Installers who wire offices and small equipment rooms need a 24-port keystone patch panel, one unit high, for 19-inch racks. It is sold empty. They put each shielded building cable on a jack, fit the jack from behind and plug patch cords in at the front. The panel must hold the jacks, take the plug forces, keep the cables from pulling on their terminations and join every screen to rack earth. Ports read in four groups of six. The face is light grey; use is indoors and dry. Whatever supports the cables must come off with one screwdriver.

We need 50,000 a year at a works cost under 7 euros. We press and finish sheet metal, with no casting or moulding. Hand assembly may take 4 minutes a panel.

| Subject | Target or limit |
|---|---|
| Panel | 482.6 ± 0.4 mm wide; at least 0.5 mm gap to the next panel at 44.45 mm pitch |
| Rack | M6 screws on 465.1 x 31.75 mm (IEC 60297); body passes a 450 mm opening |
| Jack | Up to 17.4 mm wide. Latches in a 1.5 mm wall, opening 14.65–14.9 x 19.3–19.5 mm. Nose 14.5 x 16 mm, flush with the face, 8.5 mm ahead of that wall, underside level with the opening's lower edge; rises 0.9 mm during fitting. Body reaches 2.5 mm below the opening |
| Depth behind face | 170 mm at most |
| Free cable and hand room, jack wall to cable fixing | 85 mm at least |
| Mass | 0.8 kg at most |
| Plug force, any port | 50 N in or out, moving 0.5 mm at most |
| Cable load | 50 N in all, up or down, no permanent set |
| Cable fixing | one 2.5 mm tie per cable |
| Earth | 0.1 ohm at most from any jack opening, the face's metal or the cable support to the end of a lead at least 300 mm long, for an M6 stud |

**Design reasoning**

## Fitting 24 jacks into one rack unit

Jacks 17.4 mm wide go on a 17.5 mm pitch. An extra 2.5 mm between groups separates the sixes. The outermost port centres then lie 205 mm from the middle, which leaves room at the ends for the cable support inside the 450 mm opening.

Each jack needs two openings: one in a 1.5 mm wall for its latch, and one 8.5 mm further forward that steadies the nose. The worst plug load is 50 N at a middle port, almost halfway between the rack screws. The worst cable load is 50 N, up or down, on a support far behind the rack posts.

## A flat strip cannot take a plug

One 43.5 x 1.5 mm strip, even without holes, has I = 43.5 x 1.5³/12 = 12.2 mm⁴. At mid-span it moves 50 x 465³/(48 x 210,000 x 12.2) = about 41 mm with pinned ends, and a quarter of that clamped. The limit is 0.5 mm.

The second wall that the jacks need anyway solves this. Joined to the face by flanges, it makes a box. At a port the face has 39 mm² of steel left and the latch wall 31 mm², with 8.5 mm between their middles. I = 39 x 31/70 x 8.5² = 1,250 mm⁴, and the movement falls to about 0.4 mm. This leaves out the flanges, which help, and the joints and flat ears, which do not.

| Choice | Taken | Alternative | Why it loses |
|---|---|---|---|
| Holding jacks | Face and separate latch wall, closed into a box | One flat sheet | Moves 10 to 41 mm; noses stand 8.5 mm proud |
| Closing the box | Tongues staked after painting | Spot welding | Welded before painting, 24 latch openings need masking; afterwards, paint blocks the weld |
| Cable support | Two arms riveted to a bar | One U-shaped blank | Punches out 437 x 103 x 1.2 mm as scrap, 0.42 kg a panel, against the cost limit |
| Fixing the support | Hooks and one screw a side | Screws only | The fitter must hold the whole support while starting the first screw |

## Closing the box after painting

The front plate carries the ears and two flanges, 12.3 mm deep. The jack carrier is a channel 40 mm high that slides between them, with 0.25 mm a side for both coats. Its flange tips seat in the plate's folds, which stops it forward.

Seven tongues in the top flange and one in the bottom are then pressed 1.7 mm inward, into openings in the carrier's folds. Their front edges stop the carrier going rearward. All eight can be staked in one press stroke, which saves assembly time. Near the bottom corners, two tapped studs welded to the back of the face take screws through the carrier. These also earth the plate.

The front ports are punched 15 x 17.5 mm and finish at 14.84 x 17.34 mm under 0.08 mm of powder. A 16 mm nose rising 0.9 mm needs 16.9 mm. The latch openings sit 1.3 mm higher than the ports, which centres the nose's travel in the port.

## Hanging the cables behind the rack posts

The carrier's ends fold back into cheeks outside the arms. Each arm hooks over a sill in the carrier, and an M3 screw, behind and below the hook, clamps it to the cheek. The hook drops 3.5 mm in front of the wall; 4.2 mm of room above its neck lets it out.

A downward 50 N puts 25 N on each arm, 121 mm behind the sill. Hook and heel resist it 17.6 mm apart, so each carries 25 x 121/17.6 = about 170 N. In the hook's neck, 7.25 x 1.2 mm, pull and bending add up to about 110 MPa, against the 140 MPa at which soft DC01 may yield. This leaves out the peak at the notch's 0.6 mm corners, which may pass that figure and must still be worked out. Under an upward load the screw works against the hook, 19 mm away, with 25 x 121/19 = about 160 N.

In the rack, the posts keep a screwdriver from these two screws. Before release they must move to where one drives them from behind, clear of the jacks, and the upward load must be worked out again. The model doesn't have this change yet: its two screws still face the posts.

The arms are 27.5 mm high at the front, where the moment is greatest, and 16.6 mm at the tail. A lip stiffens the lower edge.

## A toothed bar that stays straight

The bar has four openings with six T-shaped teeth each. Cut out, a flat bar has only 22.5 x 1.2 mm of section and would sag about 80 mm under an even 50 N. A 12 mm fold along the rear edge brings this to about 0.6 mm for the bar alone. The ties pull almost midway between the two rivets at each end.

The support is 1.2 mm sheet and weighs about 23,800 mm² x 1.2 mm x 7.85 g/cm³ = 0.22 kg. In 2 mm it would gain 0.15 kg and take the panel past 0.8 kg.

## An earth path through bare metal

Jack openings, arms and bar are nickelled, never painted. A toothed washer at each of the four screws bites the carrier. The left earth screw also holds the lead's terminal; the right one is a spare point. The 6 mm ring stays 2.85 mm below the jack openings, clear of the bodies. About 370 mm of 1.5 mm² copper has 0.0175 x 0.37/1.5 = 4 milliohms, so the contacts decide the result.

## Pieces and their making

At 50,000 a year, progressive dies pay for the sheet pieces. Plain DC01 with a coat serves the cost limit.

| Piece | Material | Process | What it asks of the shape |
|---|---|---|---|
| Front plate | DC01, 1.5 mm | Progressive die, studs welded, powder, staking | 2.5 mm webs between ports; notches at flange ends; stud ends masked |
| Jack carrier | DC01, 1.5 mm | Progressive die, deburring, nickel | Reliefs between flanges and cheeks |
| Arms, left and right | DC01, 1.2 mm | Die-cut outline, flanged lip, tumbling, nickel | Extruded collar for the thread |
| Cable bar | DC01, 1.2 mm | Progressive die, deburring, nickel | Round corners; burrs off at the cables |

Bought: four 2 mm rivets, two M3 weld studs, four M3 x 6 screws, four toothed washers, two ring terminals and the lead wire.

## Order of assembly

1. Weld the studs, mask their ends and paint the plate.
2. Slide in the carrier and stake the tongues.
3. Fit the crimped lead and both earth screws with washers.
4. Rivet the arms to the bar in a jig.
5. Hook the support in, lower it and fit its two screws with washers.
6. Try a jack and measure the earth path.

## Check against the brief

| Target | Verdict |
|---|---|
| Panel size | Met: 482.76 x 43.66 mm over the paint; 0.79 mm gap |
| Rack | Met: painted slots 11.14 x 6.64 mm; 447.8 mm over the arm screws' heads |
| Jack fit, four groups of six | Groups met. Plated openings 14.68 x 19.38 mm fit as drawn, but the width is only 0.03 mm above its lower limit: the punch must be made wider, toward mid-range, to allow for tolerance and wear; only 0.1 mm between the widest jacks |
| Depth | Met: 150 mm |
| Free room | Met: 103 mm, or 99 mm behind the earth screw's head |
| Mass | Met: about 0.7 kg |
| Plug force | To be tested; estimated at about 0.4 mm |
| Cable load | To be tested; the bar's corners may have only a thin margin against yielding. First work out the stress there and in the hooks' notches, and enlarge the radii if it is too high |
| Ties | Met: 24 teeth, each with 3.0 mm of straight neck |
| Earth | Lead length met, 370 mm; its 6.5 mm eye fits the M6 stud; resistance to be tested |
| Support off with one screwdriver | Missed in the rack, where its screws face the posts; met only with the panel out of it |
| Light grey face, dry indoor use | Met by powder and nickel; staking may crack the powder at the tongues, so trial strokes must show whether they need touching up |
| Assembly in 4 minutes | To be tested |
| 7 euros | Not costed: sheet, press work, finishes, bought parts and labour have yet to be added up; served by plain steel, little scrap, staking and standard hardware |

design.py (build123d, millimetres) builds the pieces and their assembly, and ends with product, the parts list, where each made piece names the folder of its shop programs. Its other words: bodies: what moves as one, the first standing still; joins: how the copies of a body hold; joints: a tree, each at 0 in the pose drawn; after: joints that move first; holds_by: the pair that keeps a setting, or hand, or load; lifts_off: kept on by its weight, or free to be pulled out; stops: copies that meet at the end of a range; cables: drawn only; order: each copy with the way it comes from, and how far; show: about six seconds of the product at work; stands: false if it is held, hung or bolted down; mounted: what a wall, door or bench holds; set: formed after fitting; comes_out: pulls right out; carries: the load of its use; yearly: how many are made in a year; spec: the ratings, loads, sizes and flows of such a product; tools: tool points with their payload.

FILE: design.py
"""24-port 1U shielded keystone patch panel, unloaded, with an earth lead and a cable support that is hooked on and screwed."""
from math import cos, radians, sin, sqrt

from build123d import *


# Sheet
PANEL_T = 1.5  # front plate and jack carrier
SUPPORT_T = 1.2  # arms and bar
BEND_R = 1.0  # inside every fold
PANEL_BEND, SUPPORT_BEND = BEND_R + PANEL_T, BEND_R + SUPPORT_T  # outside
CORNER_R = 0.75  # punched corners
POWDER = 0.08  # on the front plate
SLIP = 0.2  # of a hook in the height of its slot
RELIEF_W = 1.6  # beside the folds of carrier and bar

# Front plate; ears to IEC 60297, 19 inch, 1U, for M6 screws
PANEL_W, PANEL_H = 482.6, 43.5  # 43.66 high over the powder
RACK_X, RACK_Z = 465.1, 31.75
EAR_SLOT_L, EAR_SLOT_W = 11.3, 6.8
EAR_R = 3.0
BODY_W, FLANGE_D = 444.0, 12.3
NOTCH_W, NOTCH_D = 2.4, 3.3
LOCKS, LOCK_PITCH = 7, 66.5
LOCK_L, LOCK_W, LOCK_DEPTH = 12.5, 2.4, 1.7  # the narrow slots: lanced tongues, staked down into the carrier

# Keystone ports: a 14.5 x 16 nose in front, the latches in a 1.5 wall behind
GROUPS, GROUP_PITCH = 4, 107.5
PORTS, PORT_PITCH = 6, 17.5
PORT_W, PORT_H = 15.0, 17.5  # before the powder; the nose rises 0.9 as the jack swings in
LATCH_W, LATCH_H = 14.7, 19.4
LATCH_Z = 1.3  # above the port's centre, so that a jack on the sill has its nose in the port
PORT_R = 0.3

# Jack carrier
WALL_Y = 8.5  # from the face to the front of the latch wall
WALL_BACK = WALL_Y + PANEL_T
NEST_PLAY = 0.25  # to each flange of the front plate, for coats and folds
CARRIER_H = PANEL_H - 2 * (PANEL_T + NEST_PLAY)
CARRIER_FLANGE_W = 432.4
SEAT_PLAY = 0.1  # at a tongue's tip
HOOK_PLAY, HOOK_SIDE_PLAY = 0.1, 0.3  # each way
CHEEK_Y, CHEEK_TOP_Y, CHEEK_END_H, CHEEK_R = 30.0, 16.5, 15.0, 3.0  # the ends fold back outside the arms
EARTH_PITCH, EARTH_Z = 392.5, -14.25  # an earth point at each end, between two ports and under the jacks' bodies

# Side arms
DEPTH = 150.0
ARM_X = 219.6  # outer face
ARM_Y = WALL_BACK + BEND_R + HOOK_PLAY  # the front edge, clear of the cheek's fold
HEEL_Y = WALL_BACK + 0.4  # the lip runs on into that fold and bears there
ARM_TOP, HEEL_Z = 31.0, 3.5
TAIL_Z = 14.4
RAMP_FROM, RAMP_TO, RAMP_R = 42.0, 80.0, 15.0
LIP_W = 6.6
ARM_R = 1.5
NECK_H, HOOK_DROP, HOOK_L = 7.5, 3.5, 5.5
NOTCH_R, NOTCH_RISE = 0.6, 0.25  # of the hook's notch over the sill, whose edges seat in its round corners
HOOK_Y = WALL_Y - HOOK_PLAY  # the finger's back
LIFT = 4.0  # frees the hooks
ARM_SCREW_Y, ARM_SCREW_Z = 24.0, 10.5  # behind and below the hook, so that the two hold the arm both ways

# Cable bar
BAR_W = 2 * (ARM_X - SUPPORT_T)
BAR_Y, BAR_D, BAR_TOP = 113.0, 35.0, 25.5
BAR_END_H = 8.8  # room for the rivets
BAR_FLANGE_H = 12.0
BAR_CUT_W, BAR_CUT_H = 8.0, 5.0  # off its corners, to clear the arms' lips
COMB_PITCH, COMB_Y, COMB_D = 108.5, 15.5, 12.5
TOOTH_PITCH = 16.5
TOOTH_NECK_W, TOOTH_NECK_L = 5.0, 4.5  # for ties up to 3.6 wide
TOOTH_HEAD_W, TOOTH_HEAD_L = 9.5, 3.5
BOND_X, BOND_DOWN = -178.0, 6.8  # the hole in the rear fold; tapped M3 as a spare earth point
RIVET_D, RIVET_HOLE, RIVET_HEAD_D, RIVET_HEAD_H = 2.0, 2.2, 3.5, 1.2
RIVET_DOWN, RIVET_PITCH = 5.7, 22.0

# Earth lead, 1.5 mm2; ring terminals to DIN 46234 (eye, outside, eye to barrel's end)
LEAD_D = 2.8
PANEL_RING, RACK_RING = (3.2, 6.0, 11.0), (6.5, 11.0, 16.0)
RING_T, BARREL_D, BARREL_BORE, BARREL_L = 0.8, 3.9, 2.3, 5.0
FREE_END, FREE_TURN = (176.0, 78.0), 150.0

# M3 fasteners, which also bond front plate, carrier and support to the lead
WASHER_ID, WASHER_OD, WASHER_T, WASHER_TEETH = 3.2, 6.0, 0.4, 6
SCREW_L, SCREW_HEAD_D, SCREW_HEAD_H = 6.0, 5.6, 2.4
THREAD, THREAD_PITCH, SCREW_HOLE, COLLAR_H = 3.0, 0.5, 3.4, 1.2  # in arms and bar the thread has an extruded collar
STUD_D, STUD_FOOT_D, STUD_FOOT_H, STUD_THREAD_L = 5.0, 6.5, 0.8, 5.0  # tapped weld stud, from the face's back to the latch wall
STUD_L = WALL_Y - PANEL_T


def row(count, pitch):
    return [(i - (count - 1) / 2) * pitch for i in range(count)]


PORT_XS = [group + port for group in row(GROUPS, GROUP_PITCH) for port in row(PORTS, PORT_PITCH)]
EARTH_XS = row(2, EARTH_PITCH)
LOCK_XS = {1: row(LOCKS, LOCK_PITCH), -1: [0]}  # top and bottom flange; at the bottom the earth studs hold the ends
LOCK_Y = WALL_Y - BEND_R  # rear stop: a tongue's front, tight behind the carrier's flange
NEST_Y = PANEL_BEND - sqrt((BEND_R - POWDER) ** 2 - (BEND_R - NEST_PLAY) ** 2)  # forward stop: the carrier's flanges seat in the coated folds
CARRIER_FLANGE_D = WALL_BACK - NEST_Y
SEAT_L = LOCK_L * (1 - NEST_PLAY / LOCK_DEPTH) + SEAT_PLAY  # it begins where the tongue's slope presses on the carrier
SEAT_SHIFT = (LOCK_L - SEAT_L) / 2 + SEAT_PLAY  # toward the tongue's tip
WALL_W, WALL_H = 2 * (ARM_X - BEND_R), CARRIER_H - 2 * PANEL_BEND  # between the folds
HOOK_SLOT_X = ARM_X - SUPPORT_T - HOOK_SIDE_PLAY  # from here out through the cheek's fold
SILL_Z = ARM_TOP - NECK_H  # the hooks hang here
HOOK_SLOT_H = NECK_H + LIFT + SLIP
HOOK_SLOT_Z = SILL_Z + (HOOK_SLOT_H - PANEL_H) / 2  # its middle, over the carrier's
RIVET_YS = [BAR_Y + BAR_D / 2 + y for y in row(2, RIVET_PITCH)]
RIVET_Z = BAR_TOP - RIVET_DOWN
FROM_BOTTOM = (Align.CENTER, Align.MIN)
UPRIGHT = (Align.CENTER, Align.CENTER, Align.MIN)


def flange(length, t, height):
    """Edge flange along x: it leaves a sheet (y = 0 to t) upward at z = 0 and turns toward +y, to y = height."""
    bend = BEND_R + t
    with BuildPart() as part:
        with BuildSketch():
            Rectangle(length, t, align=FROM_BOTTOM)
        revolve(axis=Axis((0, bend, 0), (-1, 0, 0)), revolution_arc=90)
        with BuildSketch(Plane((0, bend, bend))) as leg:
            Rectangle(length, height - bend, align=FROM_BOTTOM)
            fillet(leg.vertices().group_by(Axis.Y)[-1], CORNER_R)
        extrude(amount=-t)
    return part.part


def lanced_flange(xs, sink):
    """A flange of the front plate, with a tongue at each x whose tip lies sink deep."""
    with BuildPart() as edge:
        add(flange(BODY_W, PANEL_T, FLANGE_D))
        for z, mode in ((BEND_R, Mode.ADD), (PANEL_BEND, Mode.SUBTRACT)):
            with BuildSketch(Plane.XZ.offset(-LOCK_Y)):
                with Locations([(x, z) for x in xs]):
                    Polygon((-LOCK_L / 2, 0), (LOCK_L / 2, -sink), (LOCK_L / 2, 0), align=None)
            extrude(amount=-LOCK_W, mode=mode)
    return Pos(Z=PANEL_H / 2 - PANEL_BEND) * edge.part


def make_front_plate(sink=LOCK_DEPTH):
    """Origin: middle of the face. Once the carrier is in, the tongues are staked down behind its flanges."""
    top, bottom = lanced_flange(LOCK_XS[1], sink), Rot(Y=180) * lanced_flange(LOCK_XS[-1], sink)
    with BuildPart() as plate:
        with BuildSketch(Plane.XZ) as face:
            RectangleRounded(PANEL_W, PANEL_H, EAR_R)
            with GridLocations(0, PANEL_H, 1, 2):
                Rectangle(BODY_W, 2 * PANEL_BEND, mode=Mode.SUBTRACT)
            with GridLocations(BODY_W + NOTCH_W, PANEL_H, 2, 2):
                SlotOverall(2 * NOTCH_D, NOTCH_W, rotation=90, mode=Mode.SUBTRACT)
            fillet([v for v in face.vertices() if abs(v.Y) > PANEL_H / 2 - 0.1 and abs(v.X) < RACK_X / 2], CORNER_R)
            with GridLocations(RACK_X, RACK_Z, 2, 2):
                SlotOverall(EAR_SLOT_L, EAR_SLOT_W, mode=Mode.SUBTRACT)
            with Locations([(x, 0) for x in PORT_XS]):
                RectangleRounded(PORT_W, PORT_H, PORT_R, mode=Mode.SUBTRACT)
        extrude(amount=-PANEL_T)
        add([top, bottom])
    return plate.part


def cheek_outline():
    """A cheek behind its fold, as (y, z) from the middle of the face."""
    root, top = WALL_BACK + BEND_R, CARRIER_H / 2
    return [(root, -top), (CHEEK_Y, -top), (CHEEK_Y, CHEEK_END_H - top), (CHEEK_TOP_Y, top), (root, top)]


def make_jack_carrier():
    """Origin: middle of the latch wall's front. A channel, open to the front, whose ends fold back into cheeks."""
    edge = Location((0, PANEL_T, WALL_H / 2), (0, 0, 180)) * flange(CARRIER_FLANGE_W, PANEL_T, CARRIER_FLANGE_D)
    with BuildPart() as cheek:
        with BuildSketch(Plane.YZ.offset(WALL_W / 2)):
            Rectangle(PANEL_T, CARRIER_H, align=(Align.MIN, Align.CENTER))
        revolve(axis=Axis((WALL_W / 2, PANEL_BEND, 0), (0, 0, 1)), revolution_arc=90)
        with BuildSketch(Plane.YZ * Pos(-WALL_Y, 0, ARM_X)) as side:
            Polygon(*cheek_outline(), align=None)
            fillet([v for v in side.vertices() if v.X >= CHEEK_TOP_Y], CHEEK_R)
            with Locations((ARM_SCREW_Y, ARM_SCREW_Z - PANEL_H / 2)):
                Circle(SCREW_HOLE / 2, mode=Mode.SUBTRACT)
        extrude(amount=PANEL_T)
    with BuildPart() as carrier:
        with BuildSketch(Plane.XZ):
            Rectangle(WALL_W, CARRIER_H)
            with GridLocations(0, CARRIER_H, 1, 2):
                Rectangle(CARRIER_FLANGE_W + 2 * RELIEF_W, 2 * PANEL_BEND, mode=Mode.SUBTRACT)
            with GridLocations(CARRIER_FLANGE_W + RELIEF_W, WALL_H, 2, 2):
                Circle(RELIEF_W / 2, mode=Mode.SUBTRACT)
            with Locations([(x, LATCH_Z) for x in PORT_XS]):
                RectangleRounded(LATCH_W, LATCH_H, PORT_R, mode=Mode.SUBTRACT)
            with Locations([(x, EARTH_Z) for x in EARTH_XS]):
                Circle(SCREW_HOLE / 2, mode=Mode.SUBTRACT)
        extrude(amount=-PANEL_T)
        add([edge, Rot(Y=180) * edge, cheek.part, cheek.part.mirror(Plane.YZ)])
        with BuildSketch(Plane.XZ.offset(BEND_R)):  # seats of the tongues and slots of the hooks, through the folds
            with Locations([(way * (x + SEAT_SHIFT), way * CARRIER_H / 2) for way, xs in LOCK_XS.items() for x in xs]):
                Rectangle(SEAT_L, 2 * PANEL_BEND)
            with Locations([(x, HOOK_SLOT_Z) for x in row(2, BODY_W)]):
                Rectangle(BODY_W - 2 * HOOK_SLOT_X, HOOK_SLOT_H)
        extrude(amount=-PANEL_BEND - BEND_R, mode=Mode.SUBTRACT)
    return carrier.part


def arm_side(extra=0):
    """An arm's side without its hook, as (y, z); extra runs it on at the ends and the top."""
    with BuildSketch() as side:
        Polygon((HEEL_Y - extra, HEEL_Z), (RAMP_FROM, HEEL_Z), (RAMP_TO, TAIL_Z), (DEPTH + extra, TAIL_Z),
                (DEPTH + extra, ARM_TOP + extra), (HEEL_Y - extra, ARM_TOP + extra), align=None)
        fillet(side.vertices().filter_by_position(Axis.X, RAMP_FROM, RAMP_TO), RAMP_R)
    return side.sketch


def make_left_arm():
    """Origin: outer face, under the panel's face. The lip along its lower edge turns inward."""
    with BuildPart() as arm:
        with BuildSketch(Plane.YZ):
            add(arm_side())
        extrude(amount=LIP_W)
        fillet([e for e in arm.edges().group_by(Axis.X)[0] if e.bounding_box().max.Z < TAIL_Z + 1], SUPPORT_BEND)
        faces = arm.faces()
        offset(amount=-SUPPORT_T, openings=[faces.sort_by(Axis.X)[-1], faces.sort_by(Axis.Z)[-1], faces.sort_by(Axis.Y)[0], faces.sort_by(Axis.Y)[-1]])
        with Locations((0, 0, HEEL_Z + SUPPORT_T)):
            Box(LIP_W, ARM_Y, ARM_TOP, align=Align.MIN, mode=Mode.SUBTRACT)
        with BuildSketch(Plane.YZ) as hook:
            front, tip, root = HOOK_Y - HOOK_L, SILL_Z - HOOK_DROP, SILL_Z + NOTCH_RISE - NOTCH_R
            Polygon((ARM_Y, ARM_TOP), (front, ARM_TOP), (front, tip), (HOOK_Y, tip), (HOOK_Y, root), (ARM_Y, root), align=None)
            fillet([v for v in hook.vertices() if v.X == front or v.Y == tip], ARM_R)
            with Locations(((HOOK_Y + ARM_Y) / 2, root)):
                SlotOverall(ARM_Y - HOOK_Y, 2 * NOTCH_R, mode=Mode.SUBTRACT)
        extrude(amount=SUPPORT_T)
        with Locations(Plane.YZ * Pos(ARM_SCREW_Y, ARM_SCREW_Z, SUPPORT_T)):
            Cylinder((THREAD + SUPPORT_T) / 2, COLLAR_H, align=UPRIGHT)
            Hole(THREAD / 2)
        fillet(arm.edges().filter_by(Axis.X).group_by(Axis.Z)[-1].sort_by(Axis.Y)[-1], ARM_R)
        with Locations([Plane.YZ * Pos(y, RIVET_Z) for y in RIVET_YS]):
            Hole(RIVET_HOLE / 2)
    return arm.part


def make_right_arm():
    return mirror(make_left_arm(), Plane.YZ)


def comb_outline():
    """One opening of the bar with its six T-shaped teeth, as (x, y) from the bar's front edge."""
    half, neck, head = PORTS * TOOTH_PITCH / 2, TOOTH_NECK_W / 2, TOOTH_HEAD_W / 2
    chin, crown = COMB_Y + TOOTH_NECK_L, COMB_Y + TOOTH_NECK_L + TOOTH_HEAD_L
    flank = [(neck, COMB_Y), (neck, chin), (head, chin), (head, crown)]
    tooth = [(-x, y) for x, y in flank] + flank[::-1]
    teeth = [(at + x, y) for at in row(PORTS, TOOTH_PITCH) for x, y in tooth]
    return [(-half, COMB_Y), *teeth, (half, COMB_Y), (half, COMB_Y + COMB_D), (-half, COMB_Y + COMB_D)]


def make_cable_bar():
    """Origin: middle of the top's front edge. The rear edge and both ends are folded down."""
    top_w, top_d = BAR_W - 2 * SUPPORT_BEND, BAR_D - SUPPORT_BEND
    with BuildSketch() as comb:
        Polygon(*comb_outline(), align=None)
        fillet(comb.vertices(), CORNER_R)
    rear = flange(top_w - RELIEF_W, SUPPORT_T, BAR_FLANGE_H)
    end = flange(top_d - RELIEF_W / 2, SUPPORT_T, BAR_END_H)
    with BuildPart() as bar:
        with BuildSketch():
            Rectangle(top_w, top_d, align=FROM_BOTTOM)
            with Locations([(x, top_d) for x in row(2, top_w)]):
                Rectangle(RELIEF_W, RELIEF_W, mode=Mode.SUBTRACT)
            with GridLocations(COMB_PITCH, 0, GROUPS, 1):
                add(comb.sketch, mode=Mode.SUBTRACT)
        extrude(amount=-SUPPORT_T)
        add(Plane((0, top_d, 0), (1, 0, 0), (0, 1, 0)).location * rear)
        for side in (1, -1):
            add(Plane((side * top_w / 2, (top_d - RELIEF_W / 2) / 2, 0), (0, -side, 0), (side, 0, 0)).location * end)
        with BuildSketch(Plane.XZ.offset(-BAR_D)):
            with Locations([(x, -BAR_FLANGE_H) for x in row(2, top_w - RELIEF_W)]):
                Polygon((-BAR_CUT_W, 0), (0, -BAR_CUT_H), (BAR_CUT_W, 0), (0, BAR_CUT_H), align=None)
        extrude(amount=SUPPORT_T, mode=Mode.SUBTRACT)
        with Locations([Plane.YZ * Pos(y - BAR_Y, -RIVET_DOWN) for y in RIVET_YS]):
            Hole(RIVET_HOLE / 2)
        with Locations(Plane.XZ * Pos(BOND_X, -BOND_DOWN, SUPPORT_T - BAR_D)):
            Cylinder((THREAD + SUPPORT_T) / 2, COLLAR_H, align=UPRIGHT)
            Hole(THREAD / 2)
    return bar.part


def make_rivet():
    with BuildPart() as rivet:
        with BuildSketch(Plane.XZ):
            with BuildLine():
                r, head, grip = RIVET_D / 2, RIVET_HEAD_D / 2, 2 * SUPPORT_T
                Polyline((head, 0), (r, 0), (r, -grip), (head, -grip))
                TangentArc((0, RIVET_HEAD_H), (head, 0), tangent=(1, 0))
                TangentArc((0, -grip - RIVET_HEAD_H), (head, -grip), tangent=(1, 0))
                Line((0, RIVET_HEAD_H), (0, -grip - RIVET_HEAD_H))
            make_face()
        revolve(axis=Axis.Z)
    return rivet.part


def make_earth_stud():
    """Origin: middle of its welded foot."""
    with BuildPart() as stud:
        Cylinder(STUD_FOOT_D / 2, STUD_FOOT_H, align=UPRIGHT)
        Cylinder(STUD_D / 2, STUD_L, align=UPRIGHT)
        with Locations((0, 0, STUD_L)):
            Hole(THREAD / 2, STUD_THREAD_L)
    return stud.part


def make_screw():
    with BuildPart() as screw:
        Cylinder(SCREW_HEAD_D / 2, SCREW_HEAD_H, align=UPRIGHT)
        fillet(screw.edges().sort_by(Axis.Z)[-1], SCREW_HEAD_H / 2)
        Cylinder(THREAD / 2, SCREW_L, align=(Align.CENTER, Align.CENTER, Align.MAX))
        with BuildSketch(Plane.XY.offset(SCREW_HEAD_H)):
            for turn in (0, 90):
                Rectangle(THREAD, THREAD / 4, rotation=turn)
        extrude(amount=-SCREW_HEAD_H / 2, mode=Mode.SUBTRACT)
    return screw.part


def make_toothed_washer():
    # Its twisted teeth are drawn pressed flat
    with BuildPart() as washer:
        with BuildSketch():
            Circle(WASHER_OD / 2)
            Circle(WASHER_ID / 2, mode=Mode.SUBTRACT)
            with PolarLocations(WASHER_OD / 2, WASHER_TEETH):
                Rectangle(WASHER_OD / 4, WASHER_OD / 5, mode=Mode.SUBTRACT)
        extrude(amount=WASHER_T)
    return washer.part


def make_terminal(eye, outside, length):
    """Origin: under the eye; the crimp barrel points along +x."""
    # The barrel is crimped on the lead; it is drawn round
    with BuildPart() as terminal:
        with BuildSketch():
            Circle(outside / 2)
            Rectangle(length - BARREL_L / 2, BARREL_BORE, align=(Align.MIN, Align.CENTER))
            Circle(eye / 2, mode=Mode.SUBTRACT)
        extrude(amount=RING_T)
        with BuildSketch(Plane.YZ.offset(length)):
            with Locations((0, BARREL_D / 2)):
                Circle(BARREL_D / 2)
                Circle(BARREL_BORE / 2, mode=Mode.SUBTRACT)
        extrude(amount=-BARREL_L)
    return terminal.part


EARTH_POINT, SPARE_POINT = [Location((x, WALL_BACK, PANEL_H / 2 + EARTH_Z), (-90, 0, 0)) for x in EARTH_XS]
ARM_POINTS = [Location((side * (ARM_X + PANEL_T), ARM_SCREW_Y, ARM_SCREW_Z), (0, side * 90, 0)) for side in (-1, 1)]
FREE_POINT = Location((*FREE_END, 0), (0, 0, FREE_TURN))

if __name__ == "__main__":
    rivet, stud, screw, washer = make_rivet(), make_earth_stud(), make_screw(), make_toothed_washer()
    assembly = Compound(children=[
        Location((0, 0, PANEL_H / 2)) * make_front_plate(),  # Front plate-1
        Location((0, WALL_Y, PANEL_H / 2)) * make_jack_carrier(),  # Jack carrier-1
        Location((-ARM_X, 0, 0)) * make_left_arm(),  # Left arm-1
        Location((ARM_X, 0, 0)) * make_right_arm(),  # Right arm-1
        Location((0, BAR_Y, BAR_TOP)) * make_cable_bar(),  # Cable bar-1
        *[Location((side * ARM_X, y, RIVET_Z), (0, side * 90, 0)) * rivet for side in (-1, 1) for y in RIVET_YS],  # Rivet
        *[place * Pos(Z=PANEL_T - WALL_BACK) * stud for place in (EARTH_POINT, SPARE_POINT)],  # Earth stud
        *[place * washer for place in (EARTH_POINT, SPARE_POINT, *ARM_POINTS)],  # Toothed washer
        EARTH_POINT * Pos(Z=WASHER_T) * make_terminal(*PANEL_RING),  # Panel terminal-1
        EARTH_POINT * Pos(Z=WASHER_T + RING_T) * screw,  # Earth screw-1
        SPARE_POINT * Pos(Z=WASHER_T) * screw,  # Earth screw-2
        *[place * Pos(Z=WASHER_T) * screw for place in ARM_POINTS],  # Arm screw
        FREE_POINT * make_terminal(*RACK_RING),  # Rack terminal-1
    ])

SUPPORT = ["Left arm-1", "Right arm-1", "Cable bar-1", "Rivet-1", "Rivet-2", "Rivet-3", "Rivet-4"]
SCREWS_OUT = dict.fromkeys(["left screw", "right screw"], 360 * SCREW_L / THREAD_PITCH)
LEAD = [  # points and directions of the earth lead, from barrel to barrel
    (tuple((EARTH_POINT * Pos(PANEL_RING[2], 0, WASHER_T + BARREL_D / 2)).position), (1, 0, 0)),
    ((-166, 19, 8), (1, 0.4, 0)), ((-113, 32, 8), (1, 0.25, 0)), ((-17, 76, 12), (1, 0.55, 0)),
    ((57, 108, 12), (1, 0.15, 0)), ((95, 108, 10), (1, -0.3, -0.1)), ((124, 94, 5), (1, -0.3, -0.15)),
    (tuple((FREE_POINT * Pos(RACK_RING[2], 0, BARREL_D / 2)).position), (-cos(radians(FREE_TURN)), -sin(radians(FREE_TURN)), 0)),
]

product = {
    "name": "24-port 1U keystone patch panel",
    "yearly": 50000,

    "pieces": {
        "Front plate": {"folder": "front_plate", "material": "steel DC01", "finish": "#c9cdcb paint", "set": True},
        "Jack carrier": {"folder": "jack_carrier", "material": "steel DC01", "finish": "nickel steel"},
        "Left arm": {"folder": "left_arm", "material": "steel DC01", "finish": "nickel steel"},
        "Right arm": {"folder": "right_arm", "material": "steel DC01", "finish": "nickel steel"},
        "Cable bar": {"folder": "cable_bar", "material": "steel DC01", "finish": "nickel steel"},
        "Rivet": {"bought": "RIVET 2x2.4"},
        "Earth stud": {"bought": "weld stud ISO 13918 IT 5 x 7, tapped M3", "material": "mild steel S235", "finish": "copper",
                       "threads": [{"male": False, "d": THREAD, "pitch": THREAD_PITCH, "from": [0, 0, STUD_L], "to": [0, 0, STUD_L - STUD_THREAD_L]}]},
        "Earth screw": {"bought": "ISO7045 M3x6"},
        "Arm screw": {"bought": "ISO7045 M3x6"},
        "Toothed washer": {"bought": "toothed lock washer DIN 6797 A 3.2", "material": "spring steel", "finish": "zinc steel"},
        "Panel terminal": {"bought": "crimp ring terminal DIN 46234 3-2.5", "material": "copper", "finish": "tin"},
        "Rack terminal": {"bought": "crimp ring terminal DIN 46234 6-2.5", "material": "copper", "finish": "tin"},
    },
    "bodies": {"panel": ["Front plate-1", "Jack carrier-1"], "support": SUPPORT,
               "left screw": ["Arm screw-1", "Toothed washer-3"], "right screw": ["Arm screw-2", "Toothed washer-4"]},
    # The studs are welded by capacitor discharge, which leaves the face unmarked; their ends are masked from the powder
    "joins": [["Front plate-1", "Jack carrier-1", "stake"], ["Earth stud-1", "Front plate-1", "weld"], ["Earth stud-2", "Front plate-1", "weld"]],
    # At the top of its lift the support is free, and is drawn off to the rear; only the lift is a joint
    "joints": [{"name": "unhook", "type": "slide", "on": "panel", "moves": "support", "at": [0, WALL_BACK, SILL_Z], "axis": [0, 0, 1], "range": [0, LIFT],
                "after": SCREWS_OUT, "lifts_off": True, "holds_by": "hand"},
               *[{"name": name, "type": "screw", "on": "support", "moves": name, "at": list(place.position), "axis": [side, 0, 0], "pitch": THREAD_PITCH,
                  "range": [0, SCREWS_OUT[name]], "comes_out": True} for name, place, side in zip(SCREWS_OUT, ARM_POINTS, (-1, 1))]],
    "stops": [{"joint": "unhook", "at": at, "between": ["Left arm-1", "Jack carrier-1"]} for at in (0, LIFT)],  # the right arm stops alike
    # The lead is green and yellow; in service its free end is bolted to the rack's earth stud
    "cables": [{"d": LEAD_D, "finish": "#dcd21e plastic", "through": [["panel", list(at), list(way)] for at, way in LEAD]}],
    "order": [
        {"put": ["Front plate-1"]},
        {"put": ["Earth stud-1", "Earth stud-2"], "from": [0, 1, 0], "travel": 20},
        {"put": ["Jack carrier-1"], "from": [0, 1, 0], "travel": 20},
        {"put": ["Toothed washer-1", "Toothed washer-2"], "from": [0, 1, 0], "travel": 20},
        {"put": ["Panel terminal-1"], "from": [0, 1, 0], "travel": 20},
        {"put": ["Rack terminal-1"], "from": [0, 0, 1], "travel": 50},  # both come crimped on the lead
        {"put": ["Earth screw-1", "Earth screw-2"], "from": [0, 1, 0], "travel": 20},
        {"group": "support", "steps": [
            {"put": ["Cable bar-1"]},
            {"put": ["Left arm-1"], "from": [-1, 0, 0], "travel": 20},
            {"put": ["Right arm-1"], "from": [1, 0, 0], "travel": 20},
            {"put": ["Rivet-1", "Rivet-2"], "from": [-1, 0, 0], "travel": 10},
            {"put": ["Rivet-3", "Rivet-4"], "from": [1, 0, 0], "travel": 10}]},
        {"put": ["@support"], "path": [[0, 0, LIFT - SLIP], [0, 40, 0]]},
        {"put": ["Toothed washer-3"], "from": [-1, 0, 0], "travel": 30},
        {"put": ["Arm screw-1"], "from": [-1, 0, 0], "travel": 30},
        {"put": ["Toothed washer-4"], "from": [1, 0, 0], "travel": 30},
        {"put": ["Arm screw-2"], "from": [1, 0, 0], "travel": 30},
    ],
    "show": [{"move": SCREWS_OUT, "seconds": 1.5}, {"move": {"unhook": LIFT}, "seconds": 1.5}, {"move": {"unhook": 0}, "seconds": 1.5},
             {"move": dict.fromkeys(SCREWS_OUT, 0), "seconds": 1.5}],
    "carries": [{"on": ["Cable bar-1"], "newtons": 50, "way": [0, 0, way]} for way in (-1, 1)],  # 24 tied cables, led down or up
    "stands": False,
    "mounted": ["Front plate-1"],
    "spec": {
        "size": [PANEL_W, DEPTH, PANEL_H], "grams": 700, "watts": 0,
        "mates": [["Front plate-1", "rack 19 1U"], ["Front plate-1", "keystone hole"], ["Jack carrier-1", "keystone hole"]],
        "swap": {"pull": [0, -1, 0], "grip": "Front plate-1", "tools": True},  # four screws of the rack's own, and the rack's earth stud
        "loads": [{"on": "Jack carrier-1", "newtons": 50, "way": [0, way, 0], "at": [PORT_XS[12], WALL_Y, PANEL_H / 2 + LATCH_Z - LATCH_H / 2]} for way in (1, -1)],
    },
}
